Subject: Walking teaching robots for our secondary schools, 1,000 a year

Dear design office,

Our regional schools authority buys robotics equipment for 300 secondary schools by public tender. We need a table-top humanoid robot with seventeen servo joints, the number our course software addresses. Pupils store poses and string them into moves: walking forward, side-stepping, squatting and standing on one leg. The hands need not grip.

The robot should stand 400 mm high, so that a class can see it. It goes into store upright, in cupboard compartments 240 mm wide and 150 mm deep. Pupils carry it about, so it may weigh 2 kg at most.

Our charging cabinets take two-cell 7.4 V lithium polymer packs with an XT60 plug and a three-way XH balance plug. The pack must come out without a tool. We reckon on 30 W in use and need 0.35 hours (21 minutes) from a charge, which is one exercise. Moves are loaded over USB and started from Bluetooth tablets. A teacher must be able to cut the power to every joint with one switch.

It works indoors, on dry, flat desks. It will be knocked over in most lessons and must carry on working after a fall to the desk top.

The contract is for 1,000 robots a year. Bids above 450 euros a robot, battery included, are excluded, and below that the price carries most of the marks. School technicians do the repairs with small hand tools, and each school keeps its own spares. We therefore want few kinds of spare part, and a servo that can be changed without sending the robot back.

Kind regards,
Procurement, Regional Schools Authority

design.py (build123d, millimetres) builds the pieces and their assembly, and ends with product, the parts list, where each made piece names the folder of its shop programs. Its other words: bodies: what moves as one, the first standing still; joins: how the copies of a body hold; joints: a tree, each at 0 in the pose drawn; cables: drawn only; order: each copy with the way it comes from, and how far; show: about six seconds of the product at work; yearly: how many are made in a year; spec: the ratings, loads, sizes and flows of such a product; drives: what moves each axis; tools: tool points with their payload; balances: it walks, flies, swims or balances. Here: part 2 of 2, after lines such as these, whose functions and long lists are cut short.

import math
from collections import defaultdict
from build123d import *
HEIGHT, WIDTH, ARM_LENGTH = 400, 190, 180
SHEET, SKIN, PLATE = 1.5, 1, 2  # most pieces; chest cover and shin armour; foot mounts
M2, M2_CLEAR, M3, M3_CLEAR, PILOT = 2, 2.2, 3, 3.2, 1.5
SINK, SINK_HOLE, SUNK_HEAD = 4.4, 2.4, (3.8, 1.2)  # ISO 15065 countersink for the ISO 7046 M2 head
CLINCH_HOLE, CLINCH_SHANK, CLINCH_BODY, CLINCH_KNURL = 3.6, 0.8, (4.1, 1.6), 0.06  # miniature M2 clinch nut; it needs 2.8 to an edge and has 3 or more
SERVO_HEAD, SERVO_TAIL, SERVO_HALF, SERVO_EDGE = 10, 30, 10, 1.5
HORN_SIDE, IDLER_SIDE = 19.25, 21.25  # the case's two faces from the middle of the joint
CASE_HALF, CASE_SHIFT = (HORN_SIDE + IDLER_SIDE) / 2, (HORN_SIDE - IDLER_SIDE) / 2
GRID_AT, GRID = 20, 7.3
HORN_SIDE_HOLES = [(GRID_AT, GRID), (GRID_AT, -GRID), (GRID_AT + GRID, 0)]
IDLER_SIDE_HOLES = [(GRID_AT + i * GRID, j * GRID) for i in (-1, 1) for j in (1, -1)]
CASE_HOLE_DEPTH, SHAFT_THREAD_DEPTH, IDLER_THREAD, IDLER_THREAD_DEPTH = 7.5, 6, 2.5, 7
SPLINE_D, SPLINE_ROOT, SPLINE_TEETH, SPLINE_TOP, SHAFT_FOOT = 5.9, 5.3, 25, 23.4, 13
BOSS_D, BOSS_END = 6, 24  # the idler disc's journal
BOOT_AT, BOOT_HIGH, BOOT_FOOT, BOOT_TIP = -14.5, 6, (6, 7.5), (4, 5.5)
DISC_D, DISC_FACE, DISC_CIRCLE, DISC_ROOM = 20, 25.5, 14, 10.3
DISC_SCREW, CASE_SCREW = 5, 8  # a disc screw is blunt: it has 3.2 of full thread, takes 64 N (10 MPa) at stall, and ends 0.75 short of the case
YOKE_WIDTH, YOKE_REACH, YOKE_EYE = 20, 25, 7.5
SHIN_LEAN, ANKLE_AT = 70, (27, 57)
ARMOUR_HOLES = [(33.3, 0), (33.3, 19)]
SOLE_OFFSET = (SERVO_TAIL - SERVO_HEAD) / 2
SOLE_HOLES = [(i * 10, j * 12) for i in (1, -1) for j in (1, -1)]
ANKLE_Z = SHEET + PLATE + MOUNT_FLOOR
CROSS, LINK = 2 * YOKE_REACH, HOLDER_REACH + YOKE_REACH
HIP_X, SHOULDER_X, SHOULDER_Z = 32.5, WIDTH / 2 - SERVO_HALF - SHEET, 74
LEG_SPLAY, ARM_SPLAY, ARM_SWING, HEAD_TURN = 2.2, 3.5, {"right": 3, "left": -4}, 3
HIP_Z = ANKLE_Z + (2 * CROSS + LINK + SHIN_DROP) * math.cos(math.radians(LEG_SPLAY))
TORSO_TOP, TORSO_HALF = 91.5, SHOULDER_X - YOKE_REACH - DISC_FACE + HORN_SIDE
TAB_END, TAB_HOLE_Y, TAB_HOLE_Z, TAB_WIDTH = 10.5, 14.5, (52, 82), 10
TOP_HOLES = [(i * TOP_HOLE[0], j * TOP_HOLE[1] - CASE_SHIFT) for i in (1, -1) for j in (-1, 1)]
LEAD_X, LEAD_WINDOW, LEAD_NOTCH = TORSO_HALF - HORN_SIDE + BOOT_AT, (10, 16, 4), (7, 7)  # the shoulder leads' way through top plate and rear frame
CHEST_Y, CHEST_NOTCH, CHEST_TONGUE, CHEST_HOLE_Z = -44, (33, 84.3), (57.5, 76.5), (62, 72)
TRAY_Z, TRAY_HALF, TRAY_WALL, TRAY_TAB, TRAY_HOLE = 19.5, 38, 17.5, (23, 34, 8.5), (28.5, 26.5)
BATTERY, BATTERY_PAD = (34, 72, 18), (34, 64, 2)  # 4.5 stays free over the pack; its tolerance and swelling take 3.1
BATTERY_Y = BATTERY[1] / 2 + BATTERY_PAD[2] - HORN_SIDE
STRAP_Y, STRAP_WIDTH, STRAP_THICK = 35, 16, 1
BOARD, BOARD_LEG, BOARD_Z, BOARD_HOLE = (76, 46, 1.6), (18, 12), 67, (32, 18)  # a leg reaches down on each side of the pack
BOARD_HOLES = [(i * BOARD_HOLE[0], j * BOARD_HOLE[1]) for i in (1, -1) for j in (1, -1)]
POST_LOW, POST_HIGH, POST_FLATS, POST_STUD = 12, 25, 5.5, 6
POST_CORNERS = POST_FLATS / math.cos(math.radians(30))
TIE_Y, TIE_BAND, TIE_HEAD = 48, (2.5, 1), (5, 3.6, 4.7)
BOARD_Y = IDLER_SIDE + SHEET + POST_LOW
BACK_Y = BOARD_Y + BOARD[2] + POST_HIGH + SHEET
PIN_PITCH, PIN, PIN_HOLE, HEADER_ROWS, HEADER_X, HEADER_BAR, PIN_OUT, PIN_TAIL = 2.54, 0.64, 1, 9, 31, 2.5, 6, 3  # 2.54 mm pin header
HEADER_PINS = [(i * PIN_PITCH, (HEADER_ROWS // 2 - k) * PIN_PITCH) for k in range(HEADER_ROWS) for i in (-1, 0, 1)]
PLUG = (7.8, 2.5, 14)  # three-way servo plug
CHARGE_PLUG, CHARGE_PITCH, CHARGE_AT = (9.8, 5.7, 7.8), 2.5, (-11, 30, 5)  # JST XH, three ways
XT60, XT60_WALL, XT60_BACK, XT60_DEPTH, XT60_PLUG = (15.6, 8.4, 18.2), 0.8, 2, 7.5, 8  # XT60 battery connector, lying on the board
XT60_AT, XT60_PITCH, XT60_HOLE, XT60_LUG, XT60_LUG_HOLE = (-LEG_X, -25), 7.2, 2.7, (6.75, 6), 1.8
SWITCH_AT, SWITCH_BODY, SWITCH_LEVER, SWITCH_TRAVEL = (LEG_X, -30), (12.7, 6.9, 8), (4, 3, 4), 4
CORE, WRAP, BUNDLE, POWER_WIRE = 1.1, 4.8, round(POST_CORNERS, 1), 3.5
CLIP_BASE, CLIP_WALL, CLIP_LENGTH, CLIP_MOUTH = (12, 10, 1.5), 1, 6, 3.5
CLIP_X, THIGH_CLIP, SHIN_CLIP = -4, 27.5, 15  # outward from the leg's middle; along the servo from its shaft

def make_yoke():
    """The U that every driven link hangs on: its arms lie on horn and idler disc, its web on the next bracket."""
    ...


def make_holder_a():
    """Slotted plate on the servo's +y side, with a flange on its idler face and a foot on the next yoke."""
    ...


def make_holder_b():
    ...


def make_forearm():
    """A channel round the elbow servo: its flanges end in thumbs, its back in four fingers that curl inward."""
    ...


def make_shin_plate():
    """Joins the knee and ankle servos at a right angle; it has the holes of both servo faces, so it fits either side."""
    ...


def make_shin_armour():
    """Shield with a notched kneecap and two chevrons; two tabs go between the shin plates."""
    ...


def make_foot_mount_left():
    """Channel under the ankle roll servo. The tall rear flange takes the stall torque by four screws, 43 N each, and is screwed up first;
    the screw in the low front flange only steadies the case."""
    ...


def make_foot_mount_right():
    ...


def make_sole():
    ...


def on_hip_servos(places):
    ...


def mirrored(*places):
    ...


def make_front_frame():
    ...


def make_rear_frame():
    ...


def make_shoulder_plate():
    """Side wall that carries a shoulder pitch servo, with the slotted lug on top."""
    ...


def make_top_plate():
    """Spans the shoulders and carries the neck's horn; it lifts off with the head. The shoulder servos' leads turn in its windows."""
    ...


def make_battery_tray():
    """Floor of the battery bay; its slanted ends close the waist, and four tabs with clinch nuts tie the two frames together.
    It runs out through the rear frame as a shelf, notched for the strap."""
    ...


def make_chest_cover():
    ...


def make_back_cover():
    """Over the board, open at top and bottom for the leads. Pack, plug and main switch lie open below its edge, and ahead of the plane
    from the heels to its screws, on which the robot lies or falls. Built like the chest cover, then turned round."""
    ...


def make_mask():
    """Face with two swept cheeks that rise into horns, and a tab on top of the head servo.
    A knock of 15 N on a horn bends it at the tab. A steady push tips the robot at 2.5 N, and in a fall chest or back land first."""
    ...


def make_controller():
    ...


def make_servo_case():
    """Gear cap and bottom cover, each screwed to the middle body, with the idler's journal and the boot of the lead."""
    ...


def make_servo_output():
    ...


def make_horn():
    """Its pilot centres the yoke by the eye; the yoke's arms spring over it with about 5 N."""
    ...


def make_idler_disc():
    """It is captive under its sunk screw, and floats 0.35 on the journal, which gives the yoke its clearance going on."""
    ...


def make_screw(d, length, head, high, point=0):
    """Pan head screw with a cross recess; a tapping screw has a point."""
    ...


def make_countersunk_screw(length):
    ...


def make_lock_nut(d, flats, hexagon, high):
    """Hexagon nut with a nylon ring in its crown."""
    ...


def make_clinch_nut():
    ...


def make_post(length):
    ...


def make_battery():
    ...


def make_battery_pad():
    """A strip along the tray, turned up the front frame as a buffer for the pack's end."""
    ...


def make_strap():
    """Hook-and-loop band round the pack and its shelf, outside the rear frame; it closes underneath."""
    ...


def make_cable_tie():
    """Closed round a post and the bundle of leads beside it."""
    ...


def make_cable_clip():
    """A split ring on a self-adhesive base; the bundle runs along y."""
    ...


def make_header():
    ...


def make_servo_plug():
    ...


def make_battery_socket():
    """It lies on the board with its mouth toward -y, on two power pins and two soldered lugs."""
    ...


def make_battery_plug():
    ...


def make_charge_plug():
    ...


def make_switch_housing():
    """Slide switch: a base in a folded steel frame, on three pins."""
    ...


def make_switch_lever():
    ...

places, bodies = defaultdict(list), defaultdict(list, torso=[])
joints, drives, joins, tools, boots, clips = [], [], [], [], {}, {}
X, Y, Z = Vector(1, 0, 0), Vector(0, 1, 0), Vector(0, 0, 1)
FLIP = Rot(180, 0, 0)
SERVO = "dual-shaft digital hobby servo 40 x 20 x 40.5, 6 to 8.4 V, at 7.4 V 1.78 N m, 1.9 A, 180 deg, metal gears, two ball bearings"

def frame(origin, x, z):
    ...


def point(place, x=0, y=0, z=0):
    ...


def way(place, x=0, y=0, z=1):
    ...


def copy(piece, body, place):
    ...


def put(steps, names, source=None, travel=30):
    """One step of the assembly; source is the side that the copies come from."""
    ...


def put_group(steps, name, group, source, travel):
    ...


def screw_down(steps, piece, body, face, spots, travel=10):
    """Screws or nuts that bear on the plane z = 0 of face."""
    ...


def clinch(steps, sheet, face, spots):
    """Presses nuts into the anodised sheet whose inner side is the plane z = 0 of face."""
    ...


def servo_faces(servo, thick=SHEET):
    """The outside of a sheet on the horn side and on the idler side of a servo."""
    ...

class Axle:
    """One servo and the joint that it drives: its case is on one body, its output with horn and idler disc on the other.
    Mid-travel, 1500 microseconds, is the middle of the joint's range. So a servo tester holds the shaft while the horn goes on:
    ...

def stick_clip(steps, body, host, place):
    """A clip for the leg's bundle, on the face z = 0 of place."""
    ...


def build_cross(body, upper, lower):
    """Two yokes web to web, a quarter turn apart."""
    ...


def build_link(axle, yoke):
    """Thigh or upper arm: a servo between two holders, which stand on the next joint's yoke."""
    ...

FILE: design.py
def build_leg(name, side, hip, leg):
    """A leg from its hip cross down; gives its steps and the foot's place."""
    steps, out = [], X * side
    cross, thigh, shin, ankle, foot = (f"{name} {part}" for part in ("hip", "thigh", "shin", "ankle", "foot"))
    shin_at = leg * Pos(0, 0, -CROSS - LINK) * Rot(-SHIN_LEAN, 0, 0) * frame((0, 0, 0), -Z, X)
    ankle_at = leg * Pos(Vector(point(leg.inverse() * shin_at, *ANKLE_AT)))
    foot_at = Pos(Vector(point(ankle_at, z=-CROSS)))
    pitch, across = way(leg, -1, 0, 0), Z * side

    hip_yoke, knee_yoke = leg * frame((0, 0, -CROSS), Z, out), leg * frame((0, 0, -CROSS - LINK), Z, out)
    ankle_yoke, foot_yoke = ankle_at * frame((0, 0, 0), -Z, out), ankle_at * frame((0, 0, -CROSS), Z, -Y)
    hip_pitch = Axle(f"{name} hip pitch", leg * frame((0, 0, -CROSS), -Z, out), thigh, hip_yoke, cross, cross, pitch, [-30, 90])
    knee = Axle(f"{name} knee", shin_at * frame((0, 0, 0), X, across), shin, knee_yoke, thigh, thigh, way(leg, 1, 0, 0), [0, 110])
    ankle_pitch = Axle(f"{name} ankle pitch", shin_at * frame(ANKLE_AT, -Y, across), shin, ankle_yoke, ankle, shin, pitch, [-50, 50])
    ankle_roll = Axle(f"{name} ankle roll", foot_at * frame((0, 0, 0), out, -Y), foot, foot_yoke, ankle, ankle, [0, side, 0], [-25, 25])

    steps += build_cross(cross, hip.disc, hip_yoke)
    group, holder = build_link(hip_pitch, knee_yoke), "Holder B" if side < 0 else "Holder A"
    stick_clip(group, thigh, f"{holder}-{len(places[holder])}", leg * frame((side * CLIP_X, SERVO_HALF + SHEET, -CROSS - THIGH_CLIP), -X, Y))
    put_group(steps, thigh, group, way(leg, z=-1), 40)
    hip_pitch.screw_yoke(steps)

    group, middle = [], shin_at * Pos(0, 0, side * CASE_SHIFT)
    put(group, copy("Shin armour", shin, middle))
    for k in (1, -1):
        inside, spots = middle * frame((0, 0, k * (CASE_HALF - SKIN)), X, Z * k), [(x, k * y) for x, y in ARMOUR_HOLES]
        put(group, copy("Shin plate", shin, middle * Pos(0, 0, k * (CASE_HALF + SHEET / 2) - SHEET / 2)), way(inside))
        screw_down(group, "Frame screw", shin, inside * Pos(0, 0, SKIN + SHEET), spots)
        screw_down(group, "Lock nut", shin, inside * Rot(0, 0, 90) * FLIP, [(y, x) for x, y in spots], 4)
    for axle in (knee, ankle_pitch):  # each servo slides in from its end of the shin
        put(group, axle.unit, way(axle.servo, -1, 0, 0), 45)
        for face, spots in zip(servo_faces(axle.servo), (HORN_SIDE_HOLES, IDLER_SIDE_HOLES)):
            screw_down(group, "Long tapping screw", shin, face, spots)
        axle.fit_discs(group)
    stick_clip(group, shin, ankle_pitch.unit[0], shin_at * frame((ANKLE_AT[0] - SERVO_HALF, ANKLE_AT[1] - SHIN_CLIP, side * CLIP_X), -Z, -X))
    put_group(steps, shin, group, way(leg, z=-1), 40)
    knee.screw_yoke(steps)

    put_group(steps, ankle, build_cross(ankle, ankle_yoke, foot_yoke), way(leg, z=-1), 40)
    ankle_pitch.screw_yoke(steps)

    group, sole = [], foot_at * Pos(side * SOLE_OFFSET, 0, -ANKLE_Z)
    put(group, copy("Sole", foot, sole))
    put(group, copy(f"Foot mount {name}", foot, ankle_roll.servo), Z)
    screw_down(group, "Sole screw", foot, sole * FLIP, SOLE_HOLES)
    put(group, ankle_roll.unit, Z)
    horn_side, idler_side = servo_faces(ankle_roll.servo, PLATE)
    screw_down(group, "Long tapping screw", foot, idler_side, IDLER_SIDE_HOLES)
    screw_down(group, "Long tapping screw", foot, horn_side, [(GRID_AT, -side * GRID)])
    ankle_roll.fit_discs(group)
    put_group(steps, foot, group, way(leg, z=-1), 40)
    ankle_roll.screw_yoke(steps)
    return steps, foot_at


def build_arm(name, side, shoulder, arm):
    """Upper arm and forearm; gives their steps and the shoulder roll axle, which joins them to the shoulder's yoke."""
    steps, upper, fore = [], f"{name} upper arm", f"{name} forearm"
    outward, elbow_yoke = way(arm, 0, -side, 0), arm * frame((0, 0, -LINK), Z, -Y)
    roll = Axle(f"{name} shoulder roll", arm * frame((0, 0, 0), -Z, -Y), upper, shoulder, f"{name} shoulder", f"{name} shoulder", outward, [-10, 150],
                after={f"{name} shoulder pitch": 60})  # a hanging claw would meet the hip
    elbow = Axle(f"{name} elbow", arm * frame((0, 0, -LINK), -Z, -Y), fore, elbow_yoke, upper, upper, outward, [-90, 90], after={f"{name} shoulder roll": 90})
    steps += build_link(roll, elbow_yoke)

    group, channel = [], elbow.servo * Pos(0, 0, CASE_SHIFT) * (Pos() if side > 0 else FLIP)
    put(group, claw := copy("Forearm", fore, channel))
    put(group, elbow.unit, way(channel, 0, -1, 0))
    for face, spots in zip(servo_faces(elbow.servo), (HORN_SIDE_HOLES, IDLER_SIDE_HOLES)):
        screw_down(group, "Long tapping screw", fore, face, spots)
    elbow.fit_discs(group)
    put_group(steps, fore, group, way(arm, z=-1), 40)
    elbow.screw_yoke(steps)
    tools.append({"on": claw, "at": point(channel, ARM_LENGTH - SERVO_HEAD - LINK - 4), "payload_kg": 0.05})
    return steps, roll


SIDES = {"right": -1, "left": 1}
torso = Pos(0, 0, HIP_Z)
front_face, rear_face = torso * frame((0, -HORN_SIDE - SHEET, 0), X, -Y), torso * frame((0, IDLER_SIDE + SHEET, 0), -X, Y)
legs = {name: torso * Pos(side * HIP_X, 0, 0) * Rot(0, -side * LEG_SPLAY, 0) for name, side in SIDES.items()}
swings = {name: torso * Pos(side * SHOULDER_X, 0, SHOULDER_Z) * Rot(-ARM_SWING[name], 0, 0) for name, side in SIDES.items()}
arms = {name: swings[name] * Rot(0, -side * ARM_SPLAY, 0) for name, side in SIDES.items()}
shoulder_yokes = {name: swings[name] * frame((0, 0, 0), -X * side, -Y) for name, side in SIDES.items()}
head = torso * Pos(0, 0, TORSO_TOP) * Rot(0, 0, HEAD_TURN)
board = torso * frame((0, BOARD_Y, BOARD_Z), -X, Y)
order, hips, shoulders, feet = [], {}, {}, {}


def build_frame(piece, toward):
    """A frame plate with its six clinch nuts; toward is -1 for the front one."""
    steps = []
    put(steps, plate := copy(piece, "torso", torso))
    for side in (1, -1):
        clinch(steps, plate, torso * frame((side * (TORSO_HALF - SHEET), 0, 0), -Y * side, -X * side), [(-side * toward * TAB_HOLE_Y, z) for z in TAB_HOLE_Z])
    clinch(steps, plate, torso * Pos(0, 0, TORSO_TOP - 2 * SHEET) * FLIP, [(x, -y) for x, y in TOP_HOLES if y * toward > 0])
    return steps


# Pelvis and frames
order += build_frame("Front frame", -1)
for (name, side), other in zip(SIDES.items(), reversed(SIDES)):
    clear = {"right shoulder roll": 90, "left shoulder roll": 90, f"{other} hip roll": 10}  # the arms lift, and the other leg makes way
    hips[name] = Axle(f"{name} hip roll", torso * frame((side * HIP_X, 0, 0), -X * side, -Y), "torso", legs[name] * frame((0, 0, 0), -Z, -Y), f"{name} hip", "torso",
                      [0, -side, 0], [-10, 60], after=clear)
    put(order, hips[name].unit, Y)
screw_down(order, "Long tapping screw", "torso", front_face, on_hip_servos(HORN_SIDE_HOLES))
group = []
put(group, tray := copy("Battery tray", "torso", torso))
for face in (front_face, rear_face):
    clinch(group, tray, face * Pos(0, 0, -2 * SHEET) * Rot(0, 180, 0), mirrored(TRAY_HOLE))
put_group(order, "tray", group, Y, 50)
screw_down(order, "Frame screw", "torso", front_face, mirrored(TRAY_HOLE))
group = build_frame("Rear frame", 1)
screw_down(group, "Board post", "torso", board * Pos(0, 0, -POST_LOW), BOARD_HOLES)
screw_down(group, "Post nut", "torso", board * Pos(0, 0, -POST_LOW - SHEET) * FLIP, BOARD_HOLES, 6)
put_group(order, "rear wall", group, Y, 30)
screw_down(order, "Long tapping screw", "torso", rear_face, on_hip_servos(IDLER_SIDE_HOLES))
screw_down(order, "Frame screw", "torso", rear_face, mirrored(TRAY_HOLE))

# Shoulder servos on their plates
side_faces = {name: torso * frame((side * (TORSO_HALF + SHEET), 0, 0), Y * side, X * side) for name, side in SIDES.items()}
for name, side in SIDES.items():
    middle = (side * (TORSO_HALF - HORN_SIDE), 0, SHOULDER_Z)
    disc = shoulder_yokes[name] * frame((YOKE_REACH + DISC_FACE, 0, 0), Y + Z, -X)
    shoulders[name] = Axle(f"{name} shoulder pitch", torso * frame(middle, -Z, X * side), "torso", disc, f"{name} shoulder", "torso", [-1, 0, 0], [-90, 90])
    group = []
    put(group, copy("Shoulder plate", "torso", side_faces[name] * Pos(0, 0, -SHEET)))
    put(group, shoulders[name].unit, -X * side)
    screw_down(group, "Long tapping screw", "torso", servo_faces(shoulders[name].servo)[0], HORN_SIDE_HOLES)
    put_group(order, f"{name} side wall", group, X * side, 55)
    screw_down(order, "Frame screw", "torso", side_faces[name], mirrored(*[(TAB_HOLE_Y, z) for z in TAB_HOLE_Z]))

# Head on the top plate: the servo stands on its horn and turns with the mask
neck = Axle("neck", head * frame((0, 0, DISC_FACE), -Y, -Z), "head", torso * frame((0, 0, TORSO_TOP + DISC_FACE), -Y, -Z), "torso", "torso", [0, 0, 1], [-90, 90])
group = []
put(group, neck.unit)
put(group, copy("Mask", "head", head), Z, 60)
screw_down(group, "Long tapping screw", "head", servo_faces(neck.servo)[1], IDLER_SIDE_HOLES)
screw_down(group, "Idler screw", "head", neck.servo * FLIP * Pos(0, 0, BOSS_END), [(0, 0)])
neck.fit_discs(group, idler=False)
put(group, copy("Top plate", "torso", torso * Pos(0, 0, TORSO_TOP)), -Z)
neck.screw_horn(group)
put_group(order, "head and top plate", group, Z, 30)
screw_down(order, "Top screw", "torso", torso * Pos(0, 0, TORSO_TOP), TOP_HOLES)
group = []
put(group, chest := copy("Chest cover", "torso", torso))
tongue_holes = {name: [(-side * TAB_HOLE_Y, z) for z in CHEST_HOLE_Z] for name, side in SIDES.items()}
for name in SIDES:
    clinch(group, chest, side_faces[name] * Pos(0, 0, -SHEET - SKIN) * FLIP, [(y, -z) for y, z in tongue_holes[name]])
put_group(order, "chest", group, -Y, 40)
for name in SIDES:
    screw_down(order, "Frame screw", "torso", side_faces[name], tongue_holes[name])

# Arms and legs
for name, side in SIDES.items():
    shoulders[name].fit_discs(order, idler=False)
    put(order, copy("Yoke", f"{name} shoulder", shoulder_yokes[name]), X * side)
    shoulders[name].screw_horn(order)
    group, roll = build_arm(name, side, shoulder_yokes[name], arms[name])
    put_group(order, f"{name} arm", group, X * side, 40)
    roll.screw_yoke(order)
for name, side in SIDES.items():
    hips[name].fit_discs(order)
    group, feet[name] = build_leg(name, side, hips[name], legs[name])
    put_group(order, f"{name} leg", group, way(legs[name], z=-1), 40)
    hips[name].screw_yoke(order)

# Battery, controller and back cover
pack = torso * Pos(0, BATTERY_Y, TRAY_Z + BATTERY_PAD[2])
board_top = board * Pos(0, 0, BOARD[2])
switch, socket = board_top * Pos(*SWITCH_AT), board_top * Pos(*XT60_AT)
put(order, copy("Battery pad", "torso", torso * Pos(0, -HORN_SIDE, TRAY_Z)), Y, 70)
put(order, copy("Battery", "torso", pack), Y, 80)
order.append({"put": [copy("Strap", "torso", torso * Pos(0, STRAP_Y, TRAY_Z))], "in_place": "wound"})
charge_plug = torso * frame(CHARGE_AT, X, Y)  # on the pack's own lead, tucked under the shelf
put(order, copy("Charge plug", "torso", charge_plug), Y, 20)
group = []
put(group, copy("Controller", "torso", board))
headers = {name: copy("Servo header", "torso", board_top * Pos(-side * HEADER_X, 0, 0)) for name, side in SIDES.items()}
put(group, [*headers.values(), copy("Battery socket", "torso", socket)], Y, 10)
put(group, [copy("Switch housing", "torso", switch), copy("Switch lever", "switch lever", switch)], Y, 10)
put_group(order, "board", group, Y, 20)
screw_down(order, "Cover post", "torso", board_top, BOARD_HOLES)
CHANNELS = ["neck", "elbow", "shoulder roll", "shoulder pitch", "hip roll", "hip pitch", "knee", "ankle pitch", "ankle roll"]  # a header's rows, from the top
plugs = {}
for name, side in SIDES.items():
    for row, channel in enumerate(CHANNELS):
        if channel != "neck" or name == "left":
            place = board_top * Pos(-side * HEADER_X, HEADER_PINS[3 * row][1], HEADER_BAR)
            plugs[channel if channel == "neck" else f"{name} {channel}"] = place
            put(order, plug := copy("Servo plug", "torso", place), Y, 10)
            joins.append([plug, headers[name], "press"])  # plugged on
ties = {}  # each limb's bundle is tied to a post, so that no pull reaches a plug
for k, (x, z) in enumerate(BOARD_HOLES, 1):
    side = -math.copysign(1, x)
    ties[side, "arm" if z > 0 else "leg"] = place = torso * frame((-x, TIE_Y, BOARD_Z + z), X * side, Y * math.copysign(1, side * z))
    order.append({"put": [tie := copy("Cable tie", "torso", place)], "in_place": "tied"})
    joins.append([tie, f"Cover post-{k}", "tie"])
put(order, copy("Back cover", "torso", torso * Rot(0, 0, 180)), Y, 45)
screw_down(order, "Cover screw", "torso", board * Pos(0, 0, BACK_Y - BOARD_Y), BOARD_HOLES)
battery_plug = socket * frame((0, XT60_BACK - XT60[2], XT60[1] / 2), X, -Y)  # last, from below; plug and strap let the pack out without a tool
put(order, copy("Battery plug", "torso", battery_plug), -Z, 10)
joins += [
    ["Battery pad-1", "Battery tray-1", "glue"],
    ["Strap-1", "Battery-1", "tie"], ["Strap-1", "Battery tray-1", "tie"],  # closed by hook and loop
    ["Battery plug-1", "Battery socket-1", "press"],  # plugged in
    *[[piece, "Controller-1", "solder"] for piece in (*headers.values(), "Battery socket-1", "Switch housing-1")],
]
joints.append({"name": "main switch", "type": "slide", "on": "torso", "moves": "switch lever", "at": point(switch, z=SWITCH_BODY[2] / 2), "axis": way(switch, 1, 0, 0),
               "range": [0, SWITCH_TRAVEL], "holds_by": ["Switch lever-1", "Switch housing-1"]})  # by the unit's own detent

# Supply: the 2S pack, 7.4 V (8.4 V when full) and 37.5 A, plugs into the controller's XT60 socket (60 A peak) by 14 AWG wires.
#   Walking takes 3 to 5 A, and all 17 servos at stall 32.3 A (36.7 on a full pack). The pack is taken out to be charged and balanced.
# Stop: the main switch works the gate of a 1.4 milliohm MOSFET, which cuts every drive and the logic; it drops 45 mV with all stalled.
# Left and right servo rail, 7.4 V: each behind its own 20 A blade fuse, on the middle pins of its header; 17.1 and 15.2 A with all stalled.
#   Each servo takes 1.9 A at stall through its own 24 AWG lead and 3 A plug.
#   The headers have no key. Plus is the middle pin and each signal has 220 ohms, so a plug that is put on reversed does no harm.
# Logic rail, 3.3 V and 100 mA: from a regulator that diodes feed from either servo rail or from USB, so that it outlives a blown fuse and
#   poses load with the drives off; for the controller chip, the Bluetooth module, the lamp and the low-voltage buzzer.
# USB: both data lines and VBUS pass a TVS array right behind the socket.
# Commands: moves are chosen, started and halted over Bluetooth, or by the key at the board's top edge; a halted robot holds its pose.
#   For fitting a new servo's horn, a command holds that servo at its set angle and sends the others no pulse.
# Signals: one 50 Hz pulse output for each servo, on the row that CHANNELS gives it. Driver and potentiometer are inside the servo.
#   The outputs start one after another, so that the servos do not all jump to the first pose at once.
# A servo's lead is sold 300 long: a surplus is folded into its tie, and a longer way gets an extension. Each is drawn as long as it must be
CORES = {-1: "orange plastic", 0: "red plastic", 1: "brown plastic"}  # signal, plus, ground
cables = []


def on(body, place, *spots):
    return [(body, Vector(point(place, *spot))) for spot in spots]


def headings(stations, first=None, last=None):
    spots = [spot for _, spot in stations]
    chords = [b - a for a, b in zip(spots, spots[1:])]
    inner = [a.normalized() * b.length + b.normalized() * a.length for a, b in zip(chords, chords[1:])]
    return [v.normalized() for v in (Vector(first or chords[0]), *inner, Vector(last or chords[-1]))]


def half_turn(start, end, bulge):
    """Stations on the torso along a half circle from start to end."""
    middle, half = (start + end) / 2, (start - end) / 2
    return [("torso", middle + half * math.cos(turn) + bulge * half.length * math.sin(turn)) for turn in (math.radians(a) for a in range(0, 181, 45))]


def cable(d, finish, stations, ways):
    cables.append({"d": d, "finish": finish, "through": [[body, [round(v, 2) for v in spot], [round(v, 3) for v in heading]] for (body, spot), heading in zip(stations, ways)]})


def carried(across, ways):
    """The direction across a flat lead, carried along it without twist."""
    steps = []
    for heading in ways:
        steps.append(across := (across - heading * heading.dot(across)).normalized())
    return steps


def lead(joint, side, stations, *wraps, first=None):
    """A flat lead of three cores from a servo's boot, where it lies along the shaft, to its plug, where the cores part for the three pins.
    Each of wraps is the first and last station, and the diameter, of a length of clear spiral wrap through which the lead shows red."""
    body, servo = boots[joint]
    stations = on(body, servo, (-SERVO_HEAD - BOOT_HIGH, 0, BOOT_AT)) + stations + on("torso", plugs[joint], (0, 0, PLUG[2]))
    ways = headings(stations, first or way(servo, -1, 0, 0), -Y)
    limb, end = carried(Vector(way(servo)), ways[:-4]), carried(X * side, ways[:-5:-1])[::-1]
    across = [step * math.copysign(CORE, limb[-1].dot(end[0])) for step in limb] + [step * CORE for step in end[:-1]] + [end[-1] * PIN_PITCH]
    for k, finish in CORES.items():
        cable(CORE, finish, [(body, spot + step * k) for (body, spot), step in zip(stations, across)], ways)
    for first, last, d in wraps:
        cable(d, "#c99aa4 plastic", stations[first:last + 1], ways[first:last + 1])


def run(side, body, place, *spots):
    """Stations given for the left side, with x outward."""
    return on(body, place, *[(side * x, y, z) for x, y, z in spots])


def curl(joint, toward):
    """The bare lead turns at its boot and follows the servo's head, 21 from the shaft at most, so that the yoke's web passes over it at 23.5."""
    body, servo = boots[joint]
    hand = math.copysign(1, Vector(way(servo, 0, 1, 0)).dot(toward))
    return on(body, servo, *[(x, hand * y, BOOT_AT) for x, y in CURL])


def to_plug(joint, side, limb):
    """Through the limb's tie, round the outside of its post and over onto the plug."""
    x, _, z = point(torso.inverse() * ties[side, limb], POST_CORNERS)
    row, top = point(plugs[joint])[2] - HIP_Z, point(plugs[joint], z=PLUG[2])[1]
    return run(side, "torso", torso, (abs(x), TIE_Y - 3, z), (abs(x), TIE_Y + 1.5, z), (abs(x), top + 2.3, (2 * z + row) / 3), (HEADER_X + 4.5, top + 5, (z + 7 * row) / 8), (HEADER_X + 1, top + 3.2, row))


CURL = [(-18.7, 1.1), (-19.8, 3.8), (-16.5, 11.5), (-9, 15.5)]
# Inside the back cover an arm's bundle hangs in a loop beside the board, and draws out of it as the arm lifts. The wrap ends above the loop's turn.
ARM_LOOP = [(46.5, 43.5, 78), (46.5, 44, 65), (45, 37, 57.5), (43, 29.5, 65), (42.5, 29.5, 76), (42, 35.5, 83.5)]

for name, side in SIDES.items():
    arm, leg, foot = arms[name], legs[name], feet[name]
    shoulder, upper = f"{name} shoulder", f"{name} upper arm"
    cross, thigh, shin, ankle = (f"{name} {part}" for part in ("hip", "thigh", "shin", "ankle"))

    # The arm's leads arch over the shoulder; that of the elbow first climbs through the shoulder's yoke, in a lane ahead of the roll servo's boot.
    # The roll servo's lead is bare up to the arch: it bends at R3.5 in the 7.5 between boot and web, and its wrap stays above the yoke.
    joint = f"{name} shoulder roll"
    lead(joint, side, run(side, shoulder, arm, (-2, 15.5, 24), (-8, 19.5, 30)) + run(side, "torso", torso, (63, 25.5, 105), (52, 31, 100.5), (47, 38, 91), *ARM_LOOP)
         + to_plug(joint, side, "arm"), (1, 6, WRAP), (6, 7, BUNDLE))
    joint = f"{name} elbow"
    lead(joint, side, run(side, upper, arm, (-3.5, 14.5, -40.6), (-8, 14.5, -41), (-15, 14.5, -44), (-22.5, 12, -39), (-23, 7, -26)) + run(side, shoulder, arm, (-18, 2, -4), (-18, 5, 16), (-17, 20, 28))
         + run(side, "torso", torso, (59, 40, 101), (48, 44.5, 93.5), *[(x + CORE, y, z) for x, y, z in ARM_LOOP]) + to_plug(joint, side, "arm"), (3, 11, WRAP))
    joint = f"{name} shoulder pitch"  # this lead lies still, under the top plate; its soft boot leans back and is drawn straight
    way_back = [(LEAD_X, y, z) for y, z in ((4, 91), (10, 88.5), (16, 87.3), (24, 87.9), (31, 91), (38, 91.8), (47, 87))]
    lead(joint, side, run(side, "torso", torso, *way_back, (21, 54, 80), (26, 57.5, 74), (30, 56, point(plugs[joint])[2] - HIP_Z)), (3, 4, WRAP), first=(0, 1, 0.8))

    # The leg's leads gather into one wrapped bundle, clipped to the back of shin and thigh. It folds into the shin's hollow as the knee bends,
    # and its loop behind the hip is drawn out as the thigh lifts. Each lead keeps its own lane.
    trunk = (on(shin, clips[shin], (0, -CLIP_LENGTH / 2, 0), (0, CLIP_LENGTH / 2, 0)) + run(side, thigh, leg, (CLIP_X, 21, -111), (CLIP_X, 19, -95))
             + on(thigh, clips[thigh], (0, -CLIP_LENGTH / 2, 0), (0, CLIP_LENGTH / 2, 0)) + run(side, thigh, leg, (-3.5, 25, -60), (-2, 41, -55))
             + run(side, cross, leg, (0, 50, -42), (1, 49, -22)) + run(side, "torso", torso, (25, 60, -2), (32, 58, 18), (44, 42, 29), (41.5, 39.5, 46)))

    def lane(joint, start, dx, dy):
        return [(body, spot + (side * dx, dy, 0)) for body, spot in trunk[start:]] + to_plug(joint, side, "leg")

    joint = f"{name} ankle roll"  # its loop runs back along the sole and reaches 29 inward; walking, the ankles are 63 apart at the least
    lead(joint, side, run(side, f"{name} foot", foot, (-21.5, 16.5, 0), (-25.5, 24, -0.5), (-26.5, 39, -1), (-26.5, 53, 8)) + run(side, ankle, foot, (-23, 52, 27), (-14, 36, 43))
         + on(shin, clips[shin], (0, -14, 4)) + lane(joint, 0, 0, 0), (1, 8, WRAP), (8, 20, BUNDLE))
    joint = f"{name} ankle pitch"
    lead(joint, side, curl(joint, Y) + on(shin, clips[shin], (side * 4, -13, 0.5)) + lane(joint, 0, -CORE, 0))
    joint = f"{name} knee"  # it runs down the shin and up through its clip, so that it never bends at the boot
    lead(joint, side, curl(joint, -Z) + on(shin, clips[shin], *[(side * x, y, z) for x, y, z in ((10.5, 20, 10), (10.5, 8, 0), (10, -7, -1), (5, -11.5, -1))]) + lane(joint, 0, 0, -CORE))
    joint = f"{name} hip pitch"
    lead(joint, side, curl(joint, Y) + run(side, thigh, leg, (-12, 21, -50), (-6, 31, -55)) + lane(joint, 7, -CORE, 0), (4, 7, WRAP))
    joint = f"{name} hip roll"
    lead(joint, side, run(side, "torso", torso, (54.5, 20, 0.5), (54, 31, 4), (49, 40, 15)) + lane(joint, 12, CORE, 0), (1, 4, WRAP))

# The neck's lead hangs its loop between rear frame and board, and joins the left arm's bundle.
lead("neck", 1, on("head", head, (1, 23, 36), (4, 30, 24)) + on("torso", torso, (8, 28, 100), (9, 27, 86), (14, 27, 70), (25, 27, 64), (36, 27, 67), *ARM_LOOP[-2:])
     + to_plug("neck", 1, "arm"), (2, 7, WRAP))

# The pack's leads leave under its rear end, behind the shelf; the main pair hangs in a loop that lets the plug draw out.
LEAD_Y = BATTERY[1] / 2 - 3
for k, x, colour in ((1, 3.5, "black"), (-1, -3, "red")):
    start, end = Vector(point(pack, x, LEAD_Y)), Vector(point(battery_plug, k * XT60_PITCH / 2, 0, XT60_PLUG))
    stations = [("torso", start), *half_turn(Vector(start.X, start.Y, end.Z), end, -Z)]
    cable(POWER_WIRE, f"{colour} rubber", stations, headings(stations, -Z, Z))
for k, colour in ((-1, "black"), (0, "white"), (1, "red")):
    stations = on("torso", pack, (CHARGE_AT[0] + k * CORE, LEAD_Y, 0), (CHARGE_AT[0] + k * CORE, LEAD_Y - 1, -9)) + on("torso", charge_plug, (k * CHARGE_PITCH, 0, CHARGE_PLUG[2]))
    cable(CORE, f"{colour} rubber", stations, headings(stations, -Z, -Y))


def sheet(folder):
    return {"folder": folder, "material": "aluminium 5052-H32", "finish": "aluminium"}


def post(length, grams):
    return {"bought": f"male-female hexagon standoff M3 x {length} + 6, 5.5 across flats, brass", "material": "brass", "finish": "brass", "grams": grams,
            "threads": [{"male": True, "d": M3, "pitch": 0.5, "from": [0, 0, 0], "to": [0, 0, -POST_STUD]},
                        {"male": False, "d": M3, "pitch": 0.5, "from": [0, 0, length], "to": [0, 0, length - POST_STUD]}]}


def countersunk(length):
    return {"bought": f"countersunk screw M2 x {length}, cross recess, ISO 7046", "material": "steel", "finish": "nickel", "grams": round(0.03 * length, 2),
            "threads": [{"male": True, "d": M2, "pitch": 0.4, "from": [0, 0, -SUNK_HEAD[1]], "to": [0, 0, -length]}]}


def pose(**angles):
    move = {}
    for key, angle in angles.items():
        name = key.replace("_", " ")
        move.update({name: angle} if name in boots else {f"{side} {name}": angle for side in SIDES})
    return move


LEAN, SAG = 7.5, 1.5  # degrees of roll that bring the weight over one sole, and more at that ankle for what the servos give
TILT, DIP = 6.5, (20.5, 40)  # the torso tilts over the standing hip, with 1.5 for that servo's give; hip and knee dip to let it down
ARM_OUT, ARM_DOWN = 85, 5  # the arm on the standing side is a counterweight
AHEAD, BEHIND, LIFT = (7.3, 0), (-12.7, 0), (35, 60)  # hip and knee: both ends of a step, with the soles level, and a foot swinging through


def gait(weight, left=(0, 0), right=(0, 0), parallel=True):
    """Hip and knee of each leg, with the soles flat; weight is 1 over the left foot and -1 over the right. The arms swing against the legs.
    The legs stand splayed, and walk parallel."""
    move = {}
    for (name, side), (hip, knee), (other, _) in zip(SIDES.items(), (right, left), (left, right)):
        load, swing = weight * side, round(other - hip)
        roll = -LEAN * load - 2 * LEG_SPLAY * (parallel and load < 0)
        if load > 0:
            hip, knee = hip + DIP[0], knee + DIP[1]
        move.update({f"{name} hip roll": roll + TILT * load, f"{name} ankle roll": roll - SAG * (load > 0),
                     f"{name} hip pitch": hip, f"{name} knee": knee, f"{name} ankle pitch": knee - hip,
                     f"{name} shoulder pitch": swing, f"{name} shoulder roll": ARM_OUT if load > 0 else ARM_DOWN, f"{name} elbow": 0})
    return {joint: round(angle, 1) for joint, angle in move.items()}


STAND = {name: 0 for name in boots}

if __name__ == "__main__":
    yoke, holder_a, holder_b, forearm, sole = make_yoke(), make_holder_a(), make_holder_b(), make_forearm(), make_sole()
    shin_plate, shin_armour, shoulder_plate = make_shin_plate(), make_shin_armour(), make_shoulder_plate()
    servo_case, servo_output, horn, idler_disc = make_servo_case(), make_servo_output(), make_horn(), make_idler_disc()
    short_screw, long_screw = make_screw(M2, DISC_SCREW, 3.5, 1.4), make_screw(M2, CASE_SCREW, 3.8, 1.66, 1.6)
    frame_screw, web_screw, sole_screw, top_screw = make_screw(M2, 5, 4, 1.6), make_screw(M2, 6, 4, 1.6), make_countersunk_screw(4), make_countersunk_screw(5)
    horn_screw, idler_screw, cover_screw = make_screw(M3, 6, 5.6, 2.4), make_screw(IDLER_THREAD, 6, 7, 1.4), make_screw(M3, 6, 5.6, 2.4)
    board_post, cover_post, header, servo_plug = make_post(POST_LOW), make_post(POST_HIGH), make_header(), make_servo_plug()
    lock_nut, post_nut, clinch_nut = make_lock_nut(M2, 4, 1.6, 2.2), make_lock_nut(M3, 5.5, 2.4, 4), make_clinch_nut()
    cable_tie, cable_clip = make_cable_tie(), make_cable_clip()
    assembly = Compound(children=[
        places["Front frame"][0] * make_front_frame(),  # Front frame-1
        places["Rear frame"][0] * make_rear_frame(),  # Rear frame-1
        places["Battery tray"][0] * make_battery_tray(),  # Battery tray-1
        places["Top plate"][0] * make_top_plate(),  # Top plate-1
        places["Chest cover"][0] * make_chest_cover(),  # Chest cover-1
        places["Back cover"][0] * make_back_cover(),  # Back cover-1
        places["Mask"][0] * make_mask(),  # Mask-1
        places["Foot mount left"][0] * make_foot_mount_left(),  # Foot mount left-1
        places["Foot mount right"][0] * make_foot_mount_right(),  # Foot mount right-1
        *[place * shoulder_plate for place in places["Shoulder plate"]],  # Shoulder plate
        *[place * yoke for place in places["Yoke"]],  # Yoke
        *[place * holder_a for place in places["Holder A"]],  # Holder A
        *[place * holder_b for place in places["Holder B"]],  # Holder B
        *[place * forearm for place in places["Forearm"]],  # Forearm
        *[place * shin_plate for place in places["Shin plate"]],  # Shin plate
        *[place * shin_armour for place in places["Shin armour"]],  # Shin armour
        *[place * sole for place in places["Sole"]],  # Sole
        *[place * servo_case for place in places["Servo case"]],  # Servo case
        *[place * servo_output for place in places["Servo output"]],  # Servo output
        *[place * horn for place in places["Horn"]],  # Horn
        *[place * idler_disc for place in places["Idler disc"]],  # Idler disc
        places["Controller"][0] * make_controller(),  # Controller-1
        *[place * header for place in places["Servo header"]],  # Servo header
        *[place * servo_plug for place in places["Servo plug"]],  # Servo plug
        places["Battery socket"][0] * make_battery_socket(),  # Battery socket-1
        places["Battery plug"][0] * make_battery_plug(),  # Battery plug-1
        places["Battery"][0] * make_battery(),  # Battery-1
        places["Battery pad"][0] * make_battery_pad(),  # Battery pad-1
        places["Charge plug"][0] * make_charge_plug(),  # Charge plug-1
        *[place * cable_tie for place in places["Cable tie"]],  # Cable tie
        *[place * cable_clip for place in places["Cable clip"]],  # Cable clip
        places["Strap"][0] * make_strap(),  # Strap-1
        places["Switch housing"][0] * make_switch_housing(),  # Switch housing-1
        places["Switch lever"][0] * make_switch_lever(),  # Switch lever-1
        *[place * board_post for place in places["Board post"]],  # Board post
        *[place * cover_post for place in places["Cover post"]],  # Cover post
        *[place * short_screw for place in places["Short tapping screw"]],  # Short tapping screw
        *[place * long_screw for place in places["Long tapping screw"]],  # Long tapping screw
        *[place * horn_screw for place in places["Horn screw"]],  # Horn screw
        *[place * idler_screw for place in places["Idler screw"]],  # Idler screw
        *[place * frame_screw for place in places["Frame screw"]],  # Frame screw
        *[place * web_screw for place in places["Web screw"]],  # Web screw
        *[place * lock_nut for place in places["Lock nut"]],  # Lock nut
        *[place * post_nut for place in places["Post nut"]],  # Post nut
        *[place * clinch_nut for place in places["Clinch nut"]],  # Clinch nut
        *[place * top_screw for place in places["Top screw"]],  # Top screw
        *[place * sole_screw for place in places["Sole screw"]],  # Sole screw
        *[place * cover_screw for place in places["Cover screw"]],  # Cover screw
    ])

SWITCH = "slide switch SPDT, 12.7 x 6.9, 4 mm travel, lever 4"

product = {
    "name": "17-servo humanoid robot",
    "yearly": 1000,
    "pieces": {
        **{name: sheet(name.lower().replace(" ", "_")) for name in (
            "Yoke", "Holder A", "Holder B", "Forearm", "Shin plate", "Shin armour", "Foot mount left", "Foot mount right", "Sole",
            "Front frame", "Rear frame", "Shoulder plate", "Top plate", "Battery tray", "Chest cover", "Back cover", "Mask")},
        "Controller": {"folder": "controller", "material": "FR4", "finish": "green plastic"},
        "Servo case": {"bought": SERVO, "material": "pa6, glass-filled", "finish": "black plastic", "grams": 57,
                       "threads": [{"male": False, "d": IDLER_THREAD, "pitch": 0.45, "from": [0, 0, -BOSS_END], "to": [0, 0, IDLER_THREAD_DEPTH - BOSS_END]}]},
        "Servo output": {"bought": SERVO, "material": "brass", "finish": "brass", "grams": 2,
                         "threads": [{"male": False, "d": M3, "pitch": 0.5, "from": [0, 0, SPLINE_TOP], "to": [0, 0, SPLINE_TOP - SHAFT_THREAD_DEPTH]}]},
        "Horn": {"bought": "round horn 20 mm, 25 teeth, four holes on a 14 circle", "material": "pa6, glass-filled", "finish": "black plastic", "grams": 1.6},
        "Idler disc": {"bought": "round idler horn 20 mm, bore 6, four holes on a 14 circle", "material": "pom", "finish": "black plastic", "grams": 1.5},
        "Servo header": {"bought": "pin header 3x9, 2.54 mm pitch, straight, 3 A a pin", "material": "brass pins in pbt", "finish": "black plastic", "grams": 1.6},
        "Servo plug": {"bought": "three-way servo plug 2.54 mm, 3 A, crimped on its lead", "material": "pa66", "finish": "black plastic", "grams": 0.4},
        "Battery socket": {"bought": "XT60PW-M board connector, 30 A, 60 A peak", "material": "pa66", "finish": "yellow plastic", "grams": 3.5},
        "Battery plug": {"bought": "XT60-F plug on the pack's lead, 30 A, 60 A peak", "material": "pa66", "finish": "yellow plastic", "grams": 3.3},
        "Battery": {"bought": "lithium polymer battery pack 2S 7.4 V 1500 mAh 25C, with protection board and thermistor", "material": "lithium polymer cells in shrink sleeve", "finish": "black plastic", "grams": 85},
        "Charge plug": {"bought": "JST XHP-3 plug on the pack's charge lead", "material": "pa66", "finish": "white plastic", "grams": 0.4},
        "Cable tie": {"bought": "nylon tie, 2.5 wide and 100 long, pulled oval round a post and a bundle", "material": "pa66", "finish": "black plastic", "grams": 0.3},
        "Cable clip": {"bought": "self-adhesive nylon cable clip, for a bundle of 6 to 7, base 12 x 10", "material": "pa66", "finish": "black plastic", "grams": 0.3},
        "Battery pad": {"bought": "self-adhesive non-slip foam strip 80 x 34 x 2", "material": "foam", "finish": "black foam", "grams": 0.65},
        "Strap": {"bought": "hook-and-loop strap 16 x 150", "material": "fabric", "finish": "black fabric", "grams": 1.5},
        "Switch housing": {"bought": SWITCH, "material": "zinc steel", "finish": "zinc steel", "grams": 1.54},
        "Switch lever": {"bought": SWITCH, "material": "pom", "finish": "black plastic", "grams": 0.3},
        "Board post": post(POST_LOW, 2.67),
        "Cover post": post(POST_HIGH, 5.57),
        # A machine screw that has no lock nut is bought with a nylon locking patch on its thread; the cover posts get thread locker.
        "Short tapping screw": {"bought": f"thread-forming screw for plastics 2 x {DISC_SCREW}, pan head, blunt end", "material": "steel", "finish": "nickel", "grams": 0.2,
                                "threads": [{"male": True, "d": M2, "pitch": -0.9, "from": [0, 0, 0], "to": [0, 0, -DISC_SCREW]}]},
        "Long tapping screw": {"bought": f"TAPPING 2x{CASE_SCREW}", "finish": "nickel"},
        "Horn screw": {"bought": "ISO7045 M3x6", "finish": "blackened steel"},
        "Idler screw": {"bought": "wafer-head screw M2.5 x 6, head 7 x 1.4, cross recess", "material": "steel", "finish": "blackened steel", "grams": 0.6,
                        "threads": [{"male": True, "d": IDLER_THREAD, "pitch": 0.45, "from": [0, 0, 0], "to": [0, 0, -6]}]},
        "Frame screw": {"bought": "ISO7045 M2x5", "finish": "nickel"},
        "Web screw": {"bought": "ISO7045 M2x6", "finish": "nickel"},
        "Lock nut": {"bought": "ISO10511 M2", "finish": "nickel"},
        "Post nut": {"bought": "ISO10511 M3", "finish": "nickel"},
        "Clinch nut": {"bought": "miniature self-clinching nut M2, for a 3.6 hole 2.8 or more from an edge, in sheet from 0.8 mm", "material": "steel", "finish": "zinc", "grams": 0.17,
                       "threads": [{"male": False, "d": M2, "pitch": 0.4, "from": [0, 0, CLINCH_BODY[1]], "to": [0, 0, -CLINCH_SHANK]}]},
        "Sole screw": countersunk(4),
        "Top screw": countersunk(5),
        "Cover screw": {"bought": "ISO7045 M3x6", "finish": "nickel"},
    },
    "bodies": dict(bodies),
    "joins": joins,
    "joints": joints,
    "drives": drives,
    "tools": tools,
    "balances": True,  # it walks by stored poses, with no sense of balance; without power it sinks down
    "cables": cables,
    "order": order,
    "show": [
        # Three steps forward; the weight goes over one foot before the other lifts.
        # The standing hip then holds 0.5 N m of its rated 0.6, and 0.55 for the moment in which the feet stand wide.
        {"move": gait(-1, parallel=False), "seconds": 1.1},
        {"move": gait(-1, left=LIFT), "seconds": 0.6},
        {"move": gait(-1, AHEAD, BEHIND), "seconds": 0.7},
        {"move": gait(1, AHEAD, BEHIND), "seconds": 1.2},
        {"move": gait(1, right=LIFT), "seconds": 0.7},
        {"move": gait(1, BEHIND, AHEAD), "seconds": 0.7},
        {"move": gait(-1, BEHIND, AHEAD), "seconds": 1.2},
        {"move": gait(-1, left=LIFT), "seconds": 0.7},
        # On one leg, with the torso leaning away from the lifted one (0.49 N m); then a squat with the arms up
        {"move": pose(shoulder_pitch=0, left_shoulder_roll=30, left_elbow=-45, neck=50, hip_pitch=0, knee=0, ankle_pitch=0,
                      right_hip_roll=15, left_hip_roll=-4, right_ankle_roll=-9, left_ankle_roll=18), "seconds": 1.2},
        {"move": {**gait(-1, parallel=False), "neck": -50}, "seconds": 1.2},
        {"move": {**gait(0, (45, 90), (45, 90)), **pose(shoulder_roll=110, elbow=50, neck=0)}, "seconds": 1.4},
        {"move": STAND, "seconds": 1.1},
    ],
    "spec": {"size": [None, None, HEIGHT], "grams": 1800, "volts": 7.4, "watts": 30, "run_hours": 0.35},
}
